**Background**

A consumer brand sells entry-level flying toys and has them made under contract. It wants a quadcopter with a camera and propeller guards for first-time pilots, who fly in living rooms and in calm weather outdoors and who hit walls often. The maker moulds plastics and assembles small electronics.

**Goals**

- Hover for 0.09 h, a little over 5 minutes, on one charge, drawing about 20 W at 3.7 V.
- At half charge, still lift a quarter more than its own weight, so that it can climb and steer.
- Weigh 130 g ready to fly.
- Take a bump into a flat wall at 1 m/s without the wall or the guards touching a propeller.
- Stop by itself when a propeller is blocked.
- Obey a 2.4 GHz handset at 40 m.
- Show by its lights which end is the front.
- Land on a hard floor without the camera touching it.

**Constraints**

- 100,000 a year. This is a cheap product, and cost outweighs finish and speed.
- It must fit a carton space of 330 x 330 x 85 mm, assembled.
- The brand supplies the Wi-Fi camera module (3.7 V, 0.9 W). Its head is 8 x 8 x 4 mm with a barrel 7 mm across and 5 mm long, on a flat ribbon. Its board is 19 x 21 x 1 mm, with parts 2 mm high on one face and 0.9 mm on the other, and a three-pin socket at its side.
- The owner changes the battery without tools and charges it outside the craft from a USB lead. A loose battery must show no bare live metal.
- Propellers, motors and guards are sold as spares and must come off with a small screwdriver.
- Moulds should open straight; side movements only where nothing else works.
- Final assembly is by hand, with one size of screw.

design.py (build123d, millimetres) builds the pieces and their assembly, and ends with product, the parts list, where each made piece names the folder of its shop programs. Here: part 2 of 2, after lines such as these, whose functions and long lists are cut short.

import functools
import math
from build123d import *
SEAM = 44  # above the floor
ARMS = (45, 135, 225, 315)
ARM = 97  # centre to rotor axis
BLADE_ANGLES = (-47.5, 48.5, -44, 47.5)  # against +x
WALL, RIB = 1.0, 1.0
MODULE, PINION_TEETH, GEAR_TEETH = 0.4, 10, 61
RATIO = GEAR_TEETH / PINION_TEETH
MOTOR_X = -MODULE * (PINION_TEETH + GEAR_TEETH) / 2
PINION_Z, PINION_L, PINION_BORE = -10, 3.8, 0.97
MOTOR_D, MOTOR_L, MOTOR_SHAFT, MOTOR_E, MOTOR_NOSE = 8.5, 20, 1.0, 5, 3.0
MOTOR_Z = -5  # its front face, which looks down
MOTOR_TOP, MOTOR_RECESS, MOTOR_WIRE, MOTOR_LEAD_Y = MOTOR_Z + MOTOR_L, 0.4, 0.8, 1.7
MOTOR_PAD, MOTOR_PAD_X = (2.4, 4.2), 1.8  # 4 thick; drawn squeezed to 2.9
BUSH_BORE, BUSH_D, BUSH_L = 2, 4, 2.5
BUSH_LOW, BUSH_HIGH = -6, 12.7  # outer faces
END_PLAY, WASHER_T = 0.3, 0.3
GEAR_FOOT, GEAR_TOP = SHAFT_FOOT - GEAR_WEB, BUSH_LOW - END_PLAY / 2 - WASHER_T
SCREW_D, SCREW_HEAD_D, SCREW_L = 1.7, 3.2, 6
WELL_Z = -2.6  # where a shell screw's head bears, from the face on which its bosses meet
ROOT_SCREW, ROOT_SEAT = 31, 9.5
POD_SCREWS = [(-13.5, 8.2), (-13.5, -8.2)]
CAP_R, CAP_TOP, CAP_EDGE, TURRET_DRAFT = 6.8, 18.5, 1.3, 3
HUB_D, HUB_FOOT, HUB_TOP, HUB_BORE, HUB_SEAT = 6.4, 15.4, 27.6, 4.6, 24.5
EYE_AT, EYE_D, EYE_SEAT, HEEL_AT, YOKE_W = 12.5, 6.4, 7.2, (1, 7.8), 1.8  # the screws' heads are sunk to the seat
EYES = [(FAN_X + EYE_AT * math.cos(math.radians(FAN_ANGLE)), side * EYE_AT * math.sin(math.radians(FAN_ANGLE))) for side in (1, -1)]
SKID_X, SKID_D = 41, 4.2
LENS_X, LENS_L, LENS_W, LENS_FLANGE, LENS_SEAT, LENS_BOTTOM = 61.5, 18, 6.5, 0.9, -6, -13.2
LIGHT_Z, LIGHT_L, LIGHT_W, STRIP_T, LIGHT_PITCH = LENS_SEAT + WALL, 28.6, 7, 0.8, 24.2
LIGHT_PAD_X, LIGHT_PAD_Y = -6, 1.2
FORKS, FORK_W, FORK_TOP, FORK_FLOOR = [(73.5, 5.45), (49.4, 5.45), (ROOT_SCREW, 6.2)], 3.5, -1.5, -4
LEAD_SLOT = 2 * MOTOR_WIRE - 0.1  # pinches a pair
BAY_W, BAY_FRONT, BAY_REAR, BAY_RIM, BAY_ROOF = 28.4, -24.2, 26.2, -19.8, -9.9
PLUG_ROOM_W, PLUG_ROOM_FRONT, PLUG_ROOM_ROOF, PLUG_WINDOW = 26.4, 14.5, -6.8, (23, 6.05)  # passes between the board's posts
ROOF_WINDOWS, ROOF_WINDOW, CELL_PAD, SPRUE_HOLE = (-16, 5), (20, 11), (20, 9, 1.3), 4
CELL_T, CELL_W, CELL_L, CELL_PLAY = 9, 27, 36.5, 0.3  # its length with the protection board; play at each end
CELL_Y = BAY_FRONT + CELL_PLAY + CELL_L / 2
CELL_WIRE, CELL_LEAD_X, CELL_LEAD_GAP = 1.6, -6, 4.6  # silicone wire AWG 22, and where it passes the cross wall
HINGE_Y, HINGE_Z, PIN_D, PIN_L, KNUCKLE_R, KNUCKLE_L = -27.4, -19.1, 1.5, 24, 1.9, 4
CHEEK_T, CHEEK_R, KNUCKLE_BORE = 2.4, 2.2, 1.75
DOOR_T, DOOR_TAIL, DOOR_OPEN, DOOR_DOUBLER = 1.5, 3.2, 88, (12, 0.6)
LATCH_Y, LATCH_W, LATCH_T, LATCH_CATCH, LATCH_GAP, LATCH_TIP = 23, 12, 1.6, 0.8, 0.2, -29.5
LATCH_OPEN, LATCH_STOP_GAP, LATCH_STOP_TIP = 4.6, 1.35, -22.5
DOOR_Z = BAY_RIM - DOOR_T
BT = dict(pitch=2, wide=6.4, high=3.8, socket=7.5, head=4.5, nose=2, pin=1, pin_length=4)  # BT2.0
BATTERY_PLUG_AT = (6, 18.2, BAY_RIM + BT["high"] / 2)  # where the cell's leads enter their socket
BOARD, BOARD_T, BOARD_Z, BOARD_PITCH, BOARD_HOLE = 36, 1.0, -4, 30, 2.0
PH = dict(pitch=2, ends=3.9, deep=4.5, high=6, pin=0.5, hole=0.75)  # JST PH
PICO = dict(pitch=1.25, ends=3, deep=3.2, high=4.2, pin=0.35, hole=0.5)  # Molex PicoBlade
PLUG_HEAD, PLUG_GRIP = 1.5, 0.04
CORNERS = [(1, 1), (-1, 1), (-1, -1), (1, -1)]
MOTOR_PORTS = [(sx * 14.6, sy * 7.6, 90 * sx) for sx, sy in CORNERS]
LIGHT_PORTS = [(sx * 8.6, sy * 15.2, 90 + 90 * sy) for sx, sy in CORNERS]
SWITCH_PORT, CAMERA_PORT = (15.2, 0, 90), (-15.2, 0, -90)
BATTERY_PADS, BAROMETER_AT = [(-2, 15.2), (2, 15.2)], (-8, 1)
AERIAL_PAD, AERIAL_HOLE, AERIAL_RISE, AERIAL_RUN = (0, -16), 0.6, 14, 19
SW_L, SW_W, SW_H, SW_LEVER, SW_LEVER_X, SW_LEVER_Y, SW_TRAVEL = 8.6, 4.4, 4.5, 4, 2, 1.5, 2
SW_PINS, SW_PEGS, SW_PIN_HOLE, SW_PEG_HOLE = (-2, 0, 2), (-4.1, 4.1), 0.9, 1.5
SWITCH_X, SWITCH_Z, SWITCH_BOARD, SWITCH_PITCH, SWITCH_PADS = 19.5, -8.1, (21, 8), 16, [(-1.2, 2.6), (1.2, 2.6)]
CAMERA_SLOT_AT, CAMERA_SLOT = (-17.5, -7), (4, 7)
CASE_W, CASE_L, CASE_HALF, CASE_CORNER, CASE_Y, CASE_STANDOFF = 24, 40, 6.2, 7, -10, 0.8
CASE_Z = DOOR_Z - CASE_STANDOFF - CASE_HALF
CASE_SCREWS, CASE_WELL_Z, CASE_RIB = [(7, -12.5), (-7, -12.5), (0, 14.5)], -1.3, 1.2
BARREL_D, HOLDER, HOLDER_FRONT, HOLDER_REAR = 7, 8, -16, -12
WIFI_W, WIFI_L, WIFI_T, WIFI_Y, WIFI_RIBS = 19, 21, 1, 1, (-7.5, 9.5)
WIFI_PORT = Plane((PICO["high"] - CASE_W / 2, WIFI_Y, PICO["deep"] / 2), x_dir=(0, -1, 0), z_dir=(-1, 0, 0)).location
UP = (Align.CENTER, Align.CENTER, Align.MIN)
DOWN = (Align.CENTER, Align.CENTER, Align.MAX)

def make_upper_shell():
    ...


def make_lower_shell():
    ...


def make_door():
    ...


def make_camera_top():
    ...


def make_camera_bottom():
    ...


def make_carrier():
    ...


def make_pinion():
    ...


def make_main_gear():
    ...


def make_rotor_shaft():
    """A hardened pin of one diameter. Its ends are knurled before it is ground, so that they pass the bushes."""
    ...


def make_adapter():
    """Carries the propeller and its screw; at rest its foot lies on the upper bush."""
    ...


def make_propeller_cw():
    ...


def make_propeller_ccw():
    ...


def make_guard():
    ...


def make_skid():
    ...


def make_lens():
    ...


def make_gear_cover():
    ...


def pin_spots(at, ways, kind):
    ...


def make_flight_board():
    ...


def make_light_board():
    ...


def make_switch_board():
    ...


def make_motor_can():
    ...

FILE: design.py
def make_motor_shaft():
    with BuildPart() as shaft:
        with Locations((0, 0, MOTOR_E)):
            Cylinder(MOTOR_SHAFT / 2, MOTOR_E + MOTOR_L - 3, align=DOWN)
        chamfer(shaft.edges().group_by(Axis.Z)[-1], 0.1)
    return shaft.part


def make_ring(bore, outside, length, edge=0):
    with BuildPart() as ring:
        Cylinder(outside / 2, length, align=UP)
        Hole(bore / 2)
        if edge:
            chamfer(ring.edges().filter_by(GeomType.CIRCLE), edge)
    return ring.part


def make_screw(d, length, head_d, head_h, point):
    """Pan head with a cross recess; `point` is the length of its taper."""
    with BuildPart() as screw:
        with BuildSketch(Plane.XZ) as profile:
            Polygon((0, -length), (max(d / 2 - point, 0.15), -length), (d / 2, point - length), (d / 2, 0), (head_d / 2, 0), (head_d / 2, head_h), (0, head_h), align=None)
            fillet(profile.vertices().group_by(Axis.Y)[-1].sort_by(Axis.X)[-1], 0.5 * head_h)
        revolve(axis=Axis.Z)
        with BuildSketch(Plane.XZ, Plane.YZ):
            Polygon((-0.55 * d, head_h), (-0.15 * d, 0.3 * head_h), (0.15 * d, 0.3 * head_h), (0.55 * d, head_h), align=None)
        extrude(amount=0.12 * d, both=True, mode=Mode.SUBTRACT)
    return screw.part


def make_hinge_pin():
    with BuildPart() as pin:
        Cylinder(PIN_D / 2, PIN_L, align=UP)
        chamfer(pin.edges().filter_by(GeomType.CIRCLE), 0.15)
        with Locations((0, 0, PIN_L - CHEEK_T + 0.2)):  # the knurl is 1.7 across and cuts its own grooves; drawn lower
            with PolarLocations(PIN_D / 2 - 0.075, 10):
                Cylinder(0.1, CHEEK_T - 0.6, align=UP)
    return pin.part


def make_socket(ways, kind, pins=True):
    wide, deep, high = kind["ends"] + kind["pitch"] * (ways - 1), kind["deep"], kind["high"]
    with BuildPart() as socket:
        Box(wide, deep, high, align=UP)
        with Locations((0, 0, 1)):
            Box(wide - 1, deep - 1, high, align=UP, mode=Mode.SUBTRACT)
            with Locations((0, deep / 2, 0.5)):
                Box(1.2, 2, high, align=UP, mode=Mode.SUBTRACT)  # keyway
        if pins:
            with GridLocations(kind["pitch"], 0, ways, 1):
                Cylinder(kind["pin"] / 2, BOARD_T + 1.2, align=DOWN)
    return socket.part


def make_plug(ways, kind):
    """Drawn where it sits in its socket."""
    wide, deep, high = kind["ends"] + kind["pitch"] * (ways - 1), kind["deep"], kind["high"]
    with BuildPart() as plug:
        with Locations((0, 0, 1)):
            Box(wide - 1 + PLUG_GRIP, deep - 1, high - 1, align=UP)
            with Locations((0, deep / 2 - 0.5, 0.7)):
                Box(1, 1, high - 1.7, align=UP)  # key
        with Locations((0, 0, high)):
            Box(wide, deep, PLUG_HEAD, align=UP)
    return plug.part


def bt_section(inset):
    """Two cut corners key the pair."""
    with BuildSketch() as section:
        Rectangle(BT["high"] - 2 * inset, BT["wide"] - 2 * inset)
        chamfer(section.vertices().group_by(Axis.X)[0], 0.8)
    return section.sketch


def make_battery_socket():
    """BT2.0 female, on the cell's lead: the live contacts lie sunk in the housing."""
    with BuildPart() as socket:
        extrude(bt_section(0), BT["socket"])
        extrude(Pos(0, 0, BT["socket"]) * bt_section(0.6), -BT["nose"], mode=Mode.SUBTRACT)
        with Locations((0, 0, BT["socket"])), GridLocations(0, BT["pitch"], 1, 2):
            Hole(BT["pin"] / 2, BT["nose"] + BT["pin_length"] + 0.3)
    return socket.part


def make_battery_plug():
    """BT2.0 male, on the controller's lead: its bare pins are dead when it is pulled. Drawn where it sits in its socket."""
    with BuildPart() as plug:
        extrude(Pos(0, 0, BT["socket"]) * bt_section(0), BT["head"])
        extrude(Pos(0, 0, BT["socket"]) * bt_section(0.65), -BT["nose"])
        with Locations((0, 0, BT["socket"])), GridLocations(0, BT["pitch"], 1, 2):
            Cylinder(BT["pin"] / 2, BT["nose"] + BT["pin_length"], align=DOWN)
    return plug.part


def make_switch_body():
    with BuildPart() as body:
        Box(SW_L - 0.4, SW_W - 0.4, SW_H, align=UP)
        with Locations((0, 0, 0.8)):
            Box(SW_L, SW_W, SW_H - 0.8, align=UP)  # steel frame
        with Locations((0, 0, SW_H)):
            Box(SW_LEVER_X + SW_TRAVEL + 0.1, SW_LEVER_Y + 0.2, 2, mode=Mode.SUBTRACT)
        with Locations(*[(x, 0, -1.2) for x in SW_PINS]):
            Box(0.6, 0.4, 4)
        with Locations(*[(x, 0, -1) for x in SW_PEGS]):
            Box(0.3, 1.1, 4)
    return body.part


def make_switch_lever():
    with BuildPart() as lever:
        with Locations((-SW_TRAVEL / 2, 0, SW_H - 0.95)):
            Box(SW_LEVER_X, SW_LEVER_Y, SW_LEVER + 0.95, align=UP)
    return lever.part


def make_cell():
    """Pouch cell 902735; its protection board lies under tape at +y."""
    with BuildPart() as cell:
        with Locations((0, -CELL_L / 2, 0)):
            Box(CELL_W, CELL_L - 4, CELL_T, align=(Align.CENTER, Align.MIN, Align.MIN))
        fillet(cell.edges(), 1.2)
        with Locations((0, CELL_L / 2, 1.3)):
            Box(CELL_W - 1, 5.5, CELL_T - 2.6, align=(Align.CENTER, Align.MAX, Align.MIN))
    return cell.part


def make_camera_head():
    with BuildPart() as head:
        with Locations((0, (HOLDER_FRONT + HOLDER_REAR) / 2, 0)):
            Box(HOLDER, HOLDER_REAR - HOLDER_FRONT, HOLDER)
        with BuildSketch(Plane.XZ.offset(-HOLDER_FRONT)):
            Circle(BARREL_D / 2)
        extrude(amount=5)
        with Locations(head.faces().sort_by(Axis.Y)[0]):
            CounterSinkHole(1, 2.8, 1, counter_sink_angle=140)
    return head.part


def make_camera_board():
    with BuildPart() as board:
        Box(WIFI_W, WIFI_L, WIFI_T, align=DOWN)
        Box(13, 13, 2, align=UP)  # radio under its shield
        with Locations((0, 0, -WIFI_T)):
            Box(7, 7, 0.9, align=DOWN)  # video encoder
        add(Pos(0, -WIFI_Y) * WIFI_PORT * make_socket(3, PICO, pins=False))
    return board.part


def make_aerial():
    """A quarter wave of insulated wire, bent over the board; its stripped end is soldered in."""
    with BuildPart() as aerial:
        with BuildLine(Plane.YZ):
            FilletPolyline((0, 0), (0, AERIAL_RISE), (AERIAL_RUN, AERIAL_RISE), radius=5)
        with BuildSketch():
            Circle(0.45)
        sweep()
        Cylinder(AERIAL_HOLE / 2 - 0.05, BOARD_T + 0.8, align=DOWN)
    return aerial.part


def make_foam_cap():
    with BuildPart() as cap:
        Box(5.5, 5.5, 3, align=UP)
        Box(3.2, 3.2, 1.2, align=UP, mode=Mode.SUBTRACT)
    return cap.part


def make_foam_pad(length, width, thickness):
    with BuildPart() as foam:
        Box(length, width, thickness, align=DOWN)
    return foam.part


def make_glue_bead():
    """Run round the battery leads where they leave the board."""
    with BuildPart() as bead:
        with BuildSketch():
            SlotOverall(8, 3.6)
        extrude(amount=2)
        fillet(bead.edges().group_by(Axis.Z)[-1], 0.8)
        with Locations(*[(x, 0, 2) for x, y in BATTERY_PADS]):
            Hole(CELL_WIRE / 2 + 0.2)
    return bead.part


# Places
BODY = Pos(0, 0, SEAM)
LIMBS = [BODY * Rot(0, 0, arm) for arm in ARMS]
PODS = [limb * Pos(ARM, 0, 0) for limb in LIMBS]
ROTORS = [pod * Rot(0, 0, blade - arm) for pod, blade, arm in zip(PODS, BLADE_ANGLES, ARMS)]
MOTORS = [pod * Pos(MOTOR_X, 0, MOTOR_Z) * Rot(180, 0, 0) for pod in PODS]
PINIONS = [pod * Location((MOTOR_X, 0, PINION_Z), 180 / PINION_TEETH - RATIO * (blade - arm - 180)) for pod, blade, arm in zip(PODS, BLADE_ANGLES, ARMS)]
LIGHTS = [limb * Pos(LENS_X, 0, 0) for limb in LIMBS]
DECK = BODY * Pos(0, 0, BOARD_Z + BOARD_T)
SWITCH = BODY * Location((SWITCH_X, 0, SWITCH_Z), -90)
CASE = BODY * Pos(0, CASE_Y, CASE_Z)
BATTERY_PLUG = BODY * Pos(*BATTERY_PLUG_AT) * Rot(0, 0, 180) * Rot(0, 90, 0)
FLIP = Rot(180, 0, 0)


def port(at):
    return DECK * Location(at[:2], at[2])


def wire(d, colour, *stations):
    """A lead through (place, point, direction) stations; those in the camera case move with the door."""
    through = []
    for place, point, way in stations:
        at = (place * Pos(*point)).position
        heading = ((place * Pos(Vector(point) + way)).position - at).normalized()
        through.append(["door" if place is CASE else "frame", [round(v, 2) for v in at], [round(v, 3) for v in heading]])
    return {"d": d, "finish": f"{colour} plastic", "through": through}


def into_plug(at, ways, kind, pin):
    spot = pin_spots(at, ways, kind)[pin]
    return DECK, (spot.X, spot.Y, kind["high"] + PLUG_HEAD), (0, 0, -1)


def harness():
    leads, motor_u, rear, up, down, inward = [], ARM + MOTOR_X, MOTOR_TOP - MOTOR_RECESS, (0, 0, 1), (0, 0, -1), (-1, 0, 0)
    for k, limb in enumerate(LIMBS):
        hand = 1 if k % 2 else -1  # the side of the arm on which the motor's pair runs
        for pin, side in enumerate((-1, 1)):
            y = side * LEAD_SLOT / 4
            forks = lambda way: [(limb, (u, way * v + y, FORK_FLOOR + 0.6), inward) for u, v in FORKS]
            leads.append(wire(MOTOR_WIRE, (("white", "black"), ("red", "blue"))[k % 2][pin],
                              (limb, (motor_u, side * MOTOR_LEAD_Y, rear), up), (limb, (motor_u - 2.4, side * 1.1, rear + 2.4), (-1, -0.25 * side, 0)),
                              (limb, (motor_u - 4.75, y, rear), down), (limb, (motor_u - 4.75, y, 4.6), down),
                              (limb, (motor_u - 6.3 + 0.7 * hand * y, 2 * hand + y, 0), (-0.15, 0.9 * hand, -1)), *forks(hand),
                              (limb, (20.5, 5.2 * hand + y, 8.5 + y), inward), into_plug(MOTOR_PORTS[k], 2, PH, pin)))
            leads.append(wire(MOTOR_WIRE, ("yellow", "grey")[pin],
                              (LIGHTS[k], (LIGHT_PAD_X, side * LIGHT_PAD_Y, LIGHT_Z + STRIP_T), up),
                              (LIGHTS[k], (LIGHT_PAD_X - 2.2, 2 * y - 2.6 * hand, LIGHT_Z + 4.2), (-0.7, -hand, 0)), *forks(-hand)[1:],
                              (limb, (20.5, -5 * hand + y, 6.2 + y), inward), into_plug(LIGHT_PORTS[k], 2, PICO, pin)))
    tape_end, (socket_x, plug_y, plug_z), bend = CELL_Y + CELL_L / 2, BATTERY_PLUG_AT, 3 * CELL_WIRE
    plug_x = socket_x - BT["socket"] - BT["head"]
    for pin, (side, colour) in enumerate(((-1, "red"), (1, "black"))):
        y, (pad_x, pad_y) = plug_y + side * BT["pitch"] / 2, BATTERY_PADS[pin]
        leads.append(wire(CELL_WIRE, colour, (BODY, (CELL_LEAD_X - side, tape_end, BAY_RIM + CELL_T - 2.4), (0, 1, 0)),
                          (BODY, (CELL_LEAD_X + bend, y, plug_z + 1.5 * bend), (1, 0, 0.5)), (BODY, (socket_x, y, plug_z + 2 * bend), (1, 0, 0)),
                          (BODY, (socket_x + bend, y, plug_z + bend), down), (BODY, (socket_x, y, plug_z), inward)))
        leads.append(wire(CELL_WIRE, colour, (BODY, (plug_x, y, plug_z), inward), (BODY, (plug_x - bend, y + 0.8, plug_z + bend), (0, 0.3, 1)),
                          (BODY, (plug_x - bend + 0.8, y + 2.4, BOARD_Z), (0.15, 0, 1)), (BODY, (pad_x / 2 - 3.5, y + 1.6, BOARD_Z + 9 + side), (1, -0.5, 0)),
                          (DECK, (pad_x, pad_y, 2.2), down), (DECK, (pad_x, pad_y, 0), down)))
        x, y = SWITCH_PADS[pin]
        leads.append(wire(0.6, colour, (SWITCH, (x, y, STRIP_T), up), (SWITCH, (x, y, 10.5), up), (SWITCH, (x * 0.7, y - 3.5, 14.5), (0, -1, 0)), into_plug(SWITCH_PORT, 2, PICO, 1 - pin)))
    slot_x, slot_y = CAMERA_SLOT_AT
    for pin, colour in enumerate(("red", "black", "yellow")):
        y = 0.8 * (pin - 1)
        end = (WIFI_PORT * Pos(pin_spots((0, 0, 0), 3, PICO)[pin]) * Pos(0, 0, PICO["high"] + PLUG_HEAD)).position
        leads.append(wire(0.6, colour, (CASE, tuple(end), inward), (BODY, (slot_x - 5 + y, slot_y - 1, CASE_Z - 4), (0, -1, -0.3)),  # slack for the door
                          (BODY, (slot_x - 5 + y, slot_y - 13, CASE_Z + 1), up), (BODY, (slot_x - 2 + y, slot_y - 4, DOOR_Z), (0.3, 1, 0.7)),
                          (BODY, (slot_x, slot_y - y, -14), up), (BODY, (slot_x - 4.5, slot_y + 3 - y, BOARD_Z), up), (BODY, (slot_x - 2, -1 - y, 6.5), (1, 0.3, 0)),
                          into_plug(CAMERA_PORT, 3, PICO, pin)))
    # the camera's ribbon, 6 wide, by its thickness; it runs straight between the two front screws
    leads.append(wire(0.3, "amber", (CASE, (0, HOLDER_REAR, 1), (0, 1, 0)), (CASE, (0, WIFI_Y - WIFI_L / 2 + 2, 0.15), (0, 1, 0))))
    return leads


if __name__ == "__main__":
    carrier, main_gear, pinion, shaft, adapter = make_carrier(), make_main_gear(), make_pinion(), make_rotor_shaft(), make_adapter()
    motor_can, motor_shaft = make_motor_can(), make_motor_shaft()
    bush, washer = make_ring(BUSH_BORE, BUSH_D, BUSH_L, 0.15), make_ring(2.2, 5, WASHER_T)
    guard, skid, lens, cover, light_board = make_guard(), make_skid(), make_lens(), make_gear_cover(), make_light_board()
    propeller_cw, propeller_ccw = make_propeller_cw(), make_propeller_ccw()
    screw = make_screw(SCREW_D, SCREW_L, SCREW_HEAD_D, 1.4, 1.36)
    motor_socket, motor_plug, small_socket, small_plug = make_socket(2, PH), make_plug(2, PH), make_socket(2, PICO), make_plug(2, PICO)
    camera_plug, motor_pad = make_plug(3, PICO), make_foam_pad(*MOTOR_PAD, CAP_TOP - WALL - MOTOR_TOP + MOTOR_RECESS)
    assembly = Compound(children=[
        BODY * make_lower_shell(),  # Lower shell-1
        BODY * make_upper_shell(),  # Upper shell-1
        *[pod * carrier for pod in PODS],  # Gear carrier
        *[pod * Pos(0, 0, BUSH_LOW) * bush for pod in PODS],  # Bush
        *[pod * Pos(0, 0, BUSH_HIGH - BUSH_L) * bush for pod in PODS],  # Bush
        *[place * motor_can for place in MOTORS[0::2]],  # Anticlockwise motor can
        *[place * motor_shaft for place in MOTORS[0::2]],  # Anticlockwise motor shaft
        *[place * motor_can for place in MOTORS[1::2]],  # Clockwise motor can
        *[place * motor_shaft for place in MOTORS[1::2]],  # Clockwise motor shaft
        *[place * pinion for place in PINIONS],  # Pinion
        *[place * shaft for place in ROTORS],  # Rotor shaft
        *[place * Pos(0, 0, GEAR_TOP) * washer for place in ROTORS],  # Thrust washer
        *[place * main_gear for place in ROTORS],  # Main gear
        *[place * adapter for place in ROTORS],  # Propeller adapter
        *[pod * Pos(MOTOR_X + MOTOR_PAD_X, 0, CAP_TOP - WALL) * motor_pad for pod in PODS],  # Motor pad
        *[place * propeller_ccw for place in ROTORS[0::2]],  # Propeller anticlockwise
        *[place * propeller_cw for place in ROTORS[1::2]],  # Propeller clockwise
        *[place * Pos(0, 0, HUB_SEAT) * screw for place in ROTORS],  # Propeller screw
        *[pod * guard for pod in PODS],  # Guard
        *[pod * cover for pod in PODS],  # Gear cover
        *[Rot(0, 0, turn) * Pos(SKID_X, 0, 0) * skid for turn in (0, 180)],  # Skid
        *[place * lens for place in LIGHTS[:2]],  # Rear lens
        *[place * lens for place in LIGHTS[2:]],  # Front lens
        *[place * Pos(0, 0, LIGHT_Z + STRIP_T) * FLIP * light_board for place in LIGHTS],  # Light board
        BODY * Pos(0, 0, BOARD_Z) * make_flight_board(),  # Flight board-1
        DECK * Pos(*AERIAL_PAD) * make_aerial(),  # Aerial-1
        DECK * Pos(0, BATTERY_PADS[0][1]) * make_glue_bead(),  # Lead relief-1
        DECK * Pos(*BAROMETER_AT) * make_foam_cap(),  # Barometer foam-1
        *[port(at) * motor_socket for at in MOTOR_PORTS],  # Motor socket
        *[port(at) * motor_plug for at in MOTOR_PORTS],  # Motor plug
        *[port(at) * small_socket for at in (*LIGHT_PORTS, SWITCH_PORT)],  # Small socket
        *[port(at) * small_plug for at in (*LIGHT_PORTS, SWITCH_PORT)],  # Small plug
        port(CAMERA_PORT) * make_socket(3, PICO),  # Camera socket-1
        *[place * camera_plug for place in (port(CAMERA_PORT), CASE * WIFI_PORT)],  # Camera plug
        SWITCH * make_switch_board(),  # Switch board-1
        SWITCH * FLIP * make_switch_body(),  # Switch body-1
        SWITCH * FLIP * make_switch_lever(),  # Switch lever-1
        BODY * Pos(0, CELL_Y, BAY_RIM) * make_cell(),  # Cell-1
        BODY * Pos(0, sum(ROOF_WINDOWS) / 2, BAY_ROOF) * make_foam_pad(*CELL_PAD),  # Cell pad-1
        BATTERY_PLUG * make_battery_socket(),  # Battery socket-1
        BATTERY_PLUG * make_battery_plug(),  # Battery plug-1
        BODY * make_door(),  # Battery door-1
        BODY * Pos(-PIN_L / 2, HINGE_Y, HINGE_Z) * Rot(0, 90, 0) * make_hinge_pin(),  # Hinge pin-1
        CASE * make_camera_top(),  # Camera top-1
        CASE * make_camera_bottom(),  # Camera bottom-1
        CASE * make_camera_head(),  # Camera head-1
        CASE * Pos(0, WIFI_Y, 0) * make_camera_board(),  # Camera board-1
        *[limb * Pos(ROOT_SCREW, 0, ROOT_SEAT + WELL_Z) * FLIP * screw for limb in LIMBS],  # Shell screw
        *[pod * Pos(x, y, WELL_Z) * FLIP * screw for pod in PODS for x, y in POD_SCREWS],  # Shell screw
        *[pod * Pos(x, y, EYE_SEAT) * screw for pod in PODS for x, y in EYES],  # Guard screw
        *[DECK * Pos(sx * BOARD_PITCH / 2, sy * BOARD_PITCH / 2, 0) * screw for sx, sy in CORNERS],  # Board screw
        *[CASE * Pos(x, y, CASE_WELL_Z) * FLIP * screw for x, y in CASE_SCREWS],  # Camera screw
        *[place * Pos(LIGHT_PITCH / 2, 0, LIGHT_Z + STRIP_T) * screw for place in LIGHTS],  # Light screw
        *[SWITCH * Pos(side * SWITCH_PITCH / 2, 0, STRIP_T) * screw for side in (1, -1)],  # Switch screw
    ])

    FOUR = range(1, 5)
    # Two motors of each sense, as seen on the shaft with plus on the red or white lead; each drives the propeller of its own name
    SENSES = {"Anticlockwise": "white and black", "Clockwise": "red and blue"}
    MOTOR = {sense: f"coreless motor 8.5 x 20, shaft 1, 3.7 V, 53000 rpm, {sense.lower()}, {colours} leads" for sense, colours in SENSES.items()}
    SWITCH_NAME = "slide switch SPDT, 8.6 x 4.4, 2 mm travel, lever 4"
    CAMERA, LEAD_PLUG = "Wi-Fi camera module 720p, 3.7 V 0.9 W, head on a ribbon, 3-pin socket", "BT2.0 in-line connector pair, 2 pins of 1 mm, 9 A, 15 A peak"
    white = lambda folder, material: {"folder": folder, "material": material, "finish": "white plastic"}
    nylon = lambda name, grams: {"bought": name, "material": "nylon", "finish": "ivory plastic", "grams": grams}
    copies = lambda name, numbers: [f"{name}-{k}" for k in numbers]
    propellers = ["Propeller anticlockwise-1", "Propeller clockwise-1", "Propeller anticlockwise-2", "Propeller clockwise-2"]
    cans, armatures = [[f"{sense} motor {part}-{k}" for k in (1, 2) for sense in SENSES] for part in ("can", "shaft")]
    lenses = ["Rear lens-1", "Rear lens-2", "Front lens-1", "Front lens-2"]
    above, below = [0, 0, 1], [0, 0, -1]

    def put(names, way=None, travel=0):
        return {"put": [names] if isinstance(names, str) else names, **({"from": way, "travel": travel} if way else {})}

    def drive_group(k):
        return {"group": f"drive {k}", "steps": [
            put(f"Gear carrier-{k}"), put(f"Bush-{k}", below, 10), put(f"Bush-{k + 4}", above, 10),
            put([cans[k - 1], armatures[k - 1]], above, 30), put(f"Pinion-{k}", below, 10),
            {"group": f"spindle {k}", "steps": [put(f"Main gear-{k}"), put(f"Rotor shaft-{k}", above, 10), put(f"Thrust washer-{k}", above, 30)]},
            put(f"@spindle {k}", below, 30), put(f"Propeller adapter-{k}", above, 10)]}

    product = {
        "name": "Camera quadcopter with propeller guards",
        "yearly": 100000,
        "pieces": {
            "Upper shell": white("upper_shell", "ABS"),
            "Lower shell": white("lower_shell", "ABS"),
            "Battery door": white("door", "ABS"),
            "Camera top": white("camera_top", "ABS"),
            "Camera bottom": white("camera_bottom", "ABS"),
            "Gear cover": white("gear_cover", "ABS"),
            "Propeller clockwise": white("propeller_cw", "PP"),
            "Propeller anticlockwise": white("propeller_ccw", "PP"),
            "Guard": white("guard", "PP"),
            "Skid": white("skid", "PP"),
            "Main gear": white("main_gear", "PA6"),
            "Pinion": white("pinion", "acetal (POM)"),
            "Gear carrier": {"folder": "carrier", "material": "PA6", "finish": "black plastic"},
            "Front lens": {"folder": "lens", "material": "PS", "finish": "clear orange plastic"},
            "Rear lens": {"folder": "lens", "material": "PS", "finish": "clear green plastic"},
            "Rotor shaft": {"folder": "rotor_shaft", "material": "stainless steel 420", "finish": "steel"},
            "Propeller adapter": white("adapter", "acetal (POM)"),
            "Flight board": {"folder": "flight_board", "material": "FR4", "finish": "red plastic"},
            "Light board": {"folder": "light_board", "material": "FR4", "finish": "white plastic"},
            "Switch board": {"folder": "switch_board", "material": "FR4", "finish": "green plastic"},
            **{f"{sense} motor can": {"bought": MOTOR[sense], "material": "steel, nickel plated", "finish": "nickel", "grams": 5.47} for sense in SENSES},
            **{f"{sense} motor shaft": {"bought": MOTOR[sense], "material": "stainless steel", "finish": "steel", "grams": 0.18} for sense in SENSES},
            "Bush": {"bought": "sintered bronze bush 2 x 4 x 2.5", "material": "sintered bronze SINT-A50, oil-soaked", "finish": "bronze, brass-coloured", "grams": 0.16},
            "Thrust washer": {"bought": "ptfe washer M2, 2.2 x 5 x 0.3", "material": "ptfe", "finish": "white plastic", "grams": 0.01},
            "Switch body": {"bought": SWITCH_NAME, "material": "zinc steel", "finish": "zinc steel", "grams": 0.37},
            "Switch lever": {"bought": SWITCH_NAME, "material": "pom", "finish": "black plastic", "grams": 0.04},
            "Cell": {"bought": "lithium polymer pouch cell 902735, 3.7 V, 650 mAh, 25C, with 15 A protection board, leads AWG 22", "material": "foil pouch, lithium polymer", "finish": "silver foil", "grams": 17.0},
            "Battery socket": nylon(LEAD_PLUG, 0.35),
            "Battery plug": nylon(LEAD_PLUG, 0.25),
            "Motor socket": nylon("JST PH board socket, 2 pins, 2 A", 0.14),

            "Motor plug": nylon("JST PH plug, 2 pins, 2 A", 0.1),
            "Small socket": nylon("PicoBlade board socket, 2 pins, 1 A", 0.05),
            "Small plug": nylon("PicoBlade plug, 2 pins, 1 A", 0.04),
            "Camera socket": nylon("PicoBlade board socket, 3 pins, 1 A", 0.07),
            "Camera plug": nylon("PicoBlade plug, 3 pins, 1 A", 0.05),
            "Camera head": {"bought": CAMERA, "material": "plastic and glass", "finish": "black plastic", "grams": 0.9},
            "Camera board": {"bought": CAMERA, "material": "circuit board", "finish": "green plastic", "grams": 2.2},
            "Aerial": {"bought": "2.4 GHz quarter-wave wire aerial, 31 mm", "material": "insulated copper wire", "finish": "black plastic", "grams": 0.07},
            "Barometer foam": {"bought": "self-adhesive open-cell foam cap 5.5 x 5.5 x 3", "material": "foam", "finish": "black foam", "grams": 0.01},
            "Cell pad": {"bought": "self-adhesive foam pad 20 x 9 x 1.3", "material": "foam", "finish": "black foam", "grams": 0.02},
            "Motor pad": {"bought": "self-adhesive firm foam pad 2.4 x 4.2 x 4", "material": "foam", "finish": "black foam", "grams": 0.01},
            "Lead relief": {"bought": "bead of neutral silicone adhesive", "material": "silicone", "finish": "white rubber", "grams": 0.05},
            "Hinge pin": {"bought": f"knurled hinge pin {PIN_D} x {PIN_L}", "material": "steel", "finish": "nickel", "grams": 0.33},
            **{f"{name} screw": {"bought": f"TAPPING {SCREW_D}x{SCREW_L}"} for name in ("Shell", "Board", "Camera", "Guard", "Propeller", "Light", "Switch")},
        },
        "bodies": {
            "frame": ["Lower shell-1"],
            **{f"rotor {k}": [f"Rotor shaft-{k}", f"Main gear-{k}", f"Propeller adapter-{k}", f"Thrust washer-{k}", propellers[k - 1], f"Propeller screw-{k}"] for k in FOUR},
            **{f"armature {k}": [armatures[k - 1], f"Pinion-{k}"] for k in FOUR},
            "door": ["Battery door-1", "Camera top-1", "Camera bottom-1", "Camera head-1", "Camera board-1", *copies("Camera screw", (1, 2, 3)), "Camera plug-2"],
            "lever": ["Switch lever-1"],
        },
        "joins": [
            *[[f"Bush-{k + high}", f"Gear carrier-{k}", "press"] for k in FOUR for high in (0, 4)],
            *[[cans[k - 1], f"Gear carrier-{k}", "press"] for k in FOUR],
            *[[f"Pinion-{k}", armatures[k - 1], "press"] for k in FOUR],
            *[[f"{name}-{k}", f"Rotor shaft-{k}", "press"] for name in ("Main gear", "Propeller adapter") for k in FOUR],
            *[[f"Motor pad-{k}", "Upper shell-1", "glue"] for k in FOUR],
            *[[f"Gear cover-{k}", "Lower shell-1", "snap"] for k in FOUR],
            *[[f"Skid-{k}", "Lower shell-1", "snap"] for k in (1, 2)],
            ["Hinge pin-1", "Lower shell-1", "press"],
            ["Camera plug-2", "Camera board-1", "press"],
            *[join for kind, count in (("Motor", 4), ("Small", 5), ("Camera", 1)) for k in range(1, count + 1)
              for join in ([f"{kind} socket-{k}", "Flight board-1", "solder"], [f"{kind} plug-{k}", f"{kind} socket-{k}", "press"])],
            ["Switch body-1", "Switch board-1", "solder"],
            ["Aerial-1", "Flight board-1", "solder"],
            *[[name, "Flight board-1", "glue"] for name in ("Barometer foam-1", "Lead relief-1")],
            ["Cell pad-1", "Lower shell-1", "glue"],
        ],
        "joints": [
            *[{"name": f"rotor {k}", "type": "hinge", "on": "frame", "moves": f"rotor {k}", "at": PODS[k - 1].position, "axis": above} for k in FOUR],
            *[{"name": f"motor {k}", "type": "hinge", "on": "frame", "moves": f"armature {k}", "at": MOTORS[k - 1].position, "axis": above} for k in FOUR],
            {"name": "door", "type": "hinge", "on": "frame", "moves": "door", "at": [0, HINGE_Y, SEAM + HINGE_Z], "axis": [-1, 0, 0], "range": [0, DOOR_OPEN],
             "after": {"latch": LATCH_OPEN}, "holds_by": ["Lower shell-1", "Battery door-1"], "lifted": True},
            {"name": "power", "type": "slide", "on": "frame", "moves": "lever", "at": SWITCH.position, "axis": [0, -1, 0], "range": [0, SW_TRAVEL]},
        ],
        "limbs": [{"name": "latch", "of": "Lower shell-1", "at": [0, LATCH_Y + LATCH_T / 2, SEAM + PLUG_ROOM_ROOF - 0.5], "axis": [1, 0, 0], "range": [0, LATCH_OPEN],
                   "box": [[-LATCH_W / 2 - 0.4, LATCH_Y - 1.4, LATCH_TIP - 0.5], [LATCH_W / 2 + 0.4, LATCH_Y + LATCH_T + 0.6, PLUG_ROOM_ROOF - 0.5]]}],
        "stops": [{"joint": "door", "at": at, "between": ["Battery door-1", "Lower shell-1"]} for at in (0, DOOR_OPEN)],
        "couples": [{"follows": f"motor {k}", "drive": f"rotor {k}", "ratio": -RATIO, "between": [f"Pinion-{k}", f"Main gear-{k}"]} for k in FOUR],
        # 0.655 mN m an ampere above 0.17 A, at 1.5 A and at the controller's limit of 2 A, through 6.1 to 1 at 90 %.
        # At 150 g it hovers at 5200 rpm. Thrust is 1.6 times the weight on a full cell, 1.4 times (6100 rpm) on a half-full one and 1.2 times near empty.
        "drives": [{"joint": f"rotor {k}", "by": [cans[k - 1], armatures[k - 1]], "rated": 0.0048, "peak": 0.0066, "speed": 36600, "brake": False} for k in FOUR],
        "balances": True,
        # Rails: VBAT 3.7 V from the cell (15 A) through the BT2.0 pair (9 A, socket on the cell) and AWG 22 leads to J11, 5.6 A in hover and 8.5 A at most;
        # VSW, the same behind Q5, which the slide switch works (J9);
        # +3V0 from U5, which VSW turns on, 60 mA, for controller U1, gyroscope U2, barometer U3 and radio U4 with its wire aerial.
        # Motors 1 to 4: Q1 to Q4 with flyback diodes, plugs J1 to J4, plus on pin 1. U1 reads each motor's current on a shunt (R16 to R19),
        # holds it to 2 A by the pulse width, and stops all four if one stays at that limit on short pulses for 0.3 s, as a blocked rotor does.
        # Arm lights, 25 mA each: Q6, plugs J5 to J8. Camera, 0.25 A and a shutter line: J10. The controller's program is not written
        # The stop is a radio command that turns Q1 to Q4 off. There are no brakes or encoders.
        "cables": harness(),
        "order": [
            put("Lower shell-1"),
            put(lenses, above, 30), put(copies("Light board", FOUR), above, 30), put(copies("Light screw", FOUR), above, 30),
            {"group": "switch", "steps": [put("Switch board-1"), put(["Switch body-1", "Switch lever-1"], below, 10)]},
            put("@switch", above, 30), put(copies("Switch screw", (1, 2)), above, 30),
            *[step for k in FOUR for step in (drive_group(k), put(f"@drive {k}", above, 30))],
            {"group": "controller", "steps": [put("Flight board-1"), put([*copies("Motor socket", FOUR), *copies("Small socket", range(1, 6)), "Camera socket-1", "Aerial-1", "Barometer foam-1"], above, 10),
                                              {"put": ["Lead relief-1"], "in_place": "poured"}]},
            put("@controller", above, 30), put(copies("Board screw", FOUR), above, 30),
            put([*copies("Motor plug", FOUR), *copies("Small plug", range(1, 6)), "Camera plug-1"], above, 15),
            # The leads are pressed into the carriers' slits and the arms' forks before the lid goes on
            {"group": "lid", "steps": [put("Upper shell-1"), put(copies("Motor pad", FOUR), below, 25)]},
            put("@lid", above, 40), put(copies("Shell screw", range(1, 13)), below, 30), put(copies("Gear cover", FOUR), below, 15),
            # The battery plug comes down through the bay's roof on the controller's lead, and the socket comes on the cell's; put in as a pair
            put("Cell pad-1", below, 20), put("Cell-1", below, 20), put(["Battery socket-1", "Battery plug-1"], below, 20),
            {"group": "camera", "steps": [put("Camera bottom-1"), put(["Camera head-1", "Camera board-1"], above, 15), put("Camera top-1", above, 15),
                                          put("Battery door-1", above, 15), put(copies("Camera screw", (1, 2, 3)), below, 15)]},
            {"put": ["@camera"], "path": [[0, -LATCH_CATCH - 0.1, 0], [0, 0, -20]]}, put("Hinge pin-1", [1, 0, 0], 30), put("Camera plug-2", [-1, 0, 0], 12),
            put(copies("Skid", (1, 2)), below, 15),
            put(copies("Guard", FOUR), above, 30), put(copies("Guard screw", range(1, 9)), above, 30),
            put(propellers, above, 15), put(copies("Propeller screw", FOUR), above, 15),
        ],
        "show": [
            {"light": True, "seconds": 0.5},
            {"move": {f"rotor {k}": 360 * (1 if k % 2 else -1) for k in FOUR}, "seconds": 1.5},
            {"move": {f"rotor {k}": 2880 * (1 if k % 2 else -1) for k in FOUR}, "seconds": 4, "steady": True},
        ],
        "spec": {"grams": 130, "volts": 3.7, "watts": 20, "run_hours": 0.09, "size": [291, 291, None]},
    }
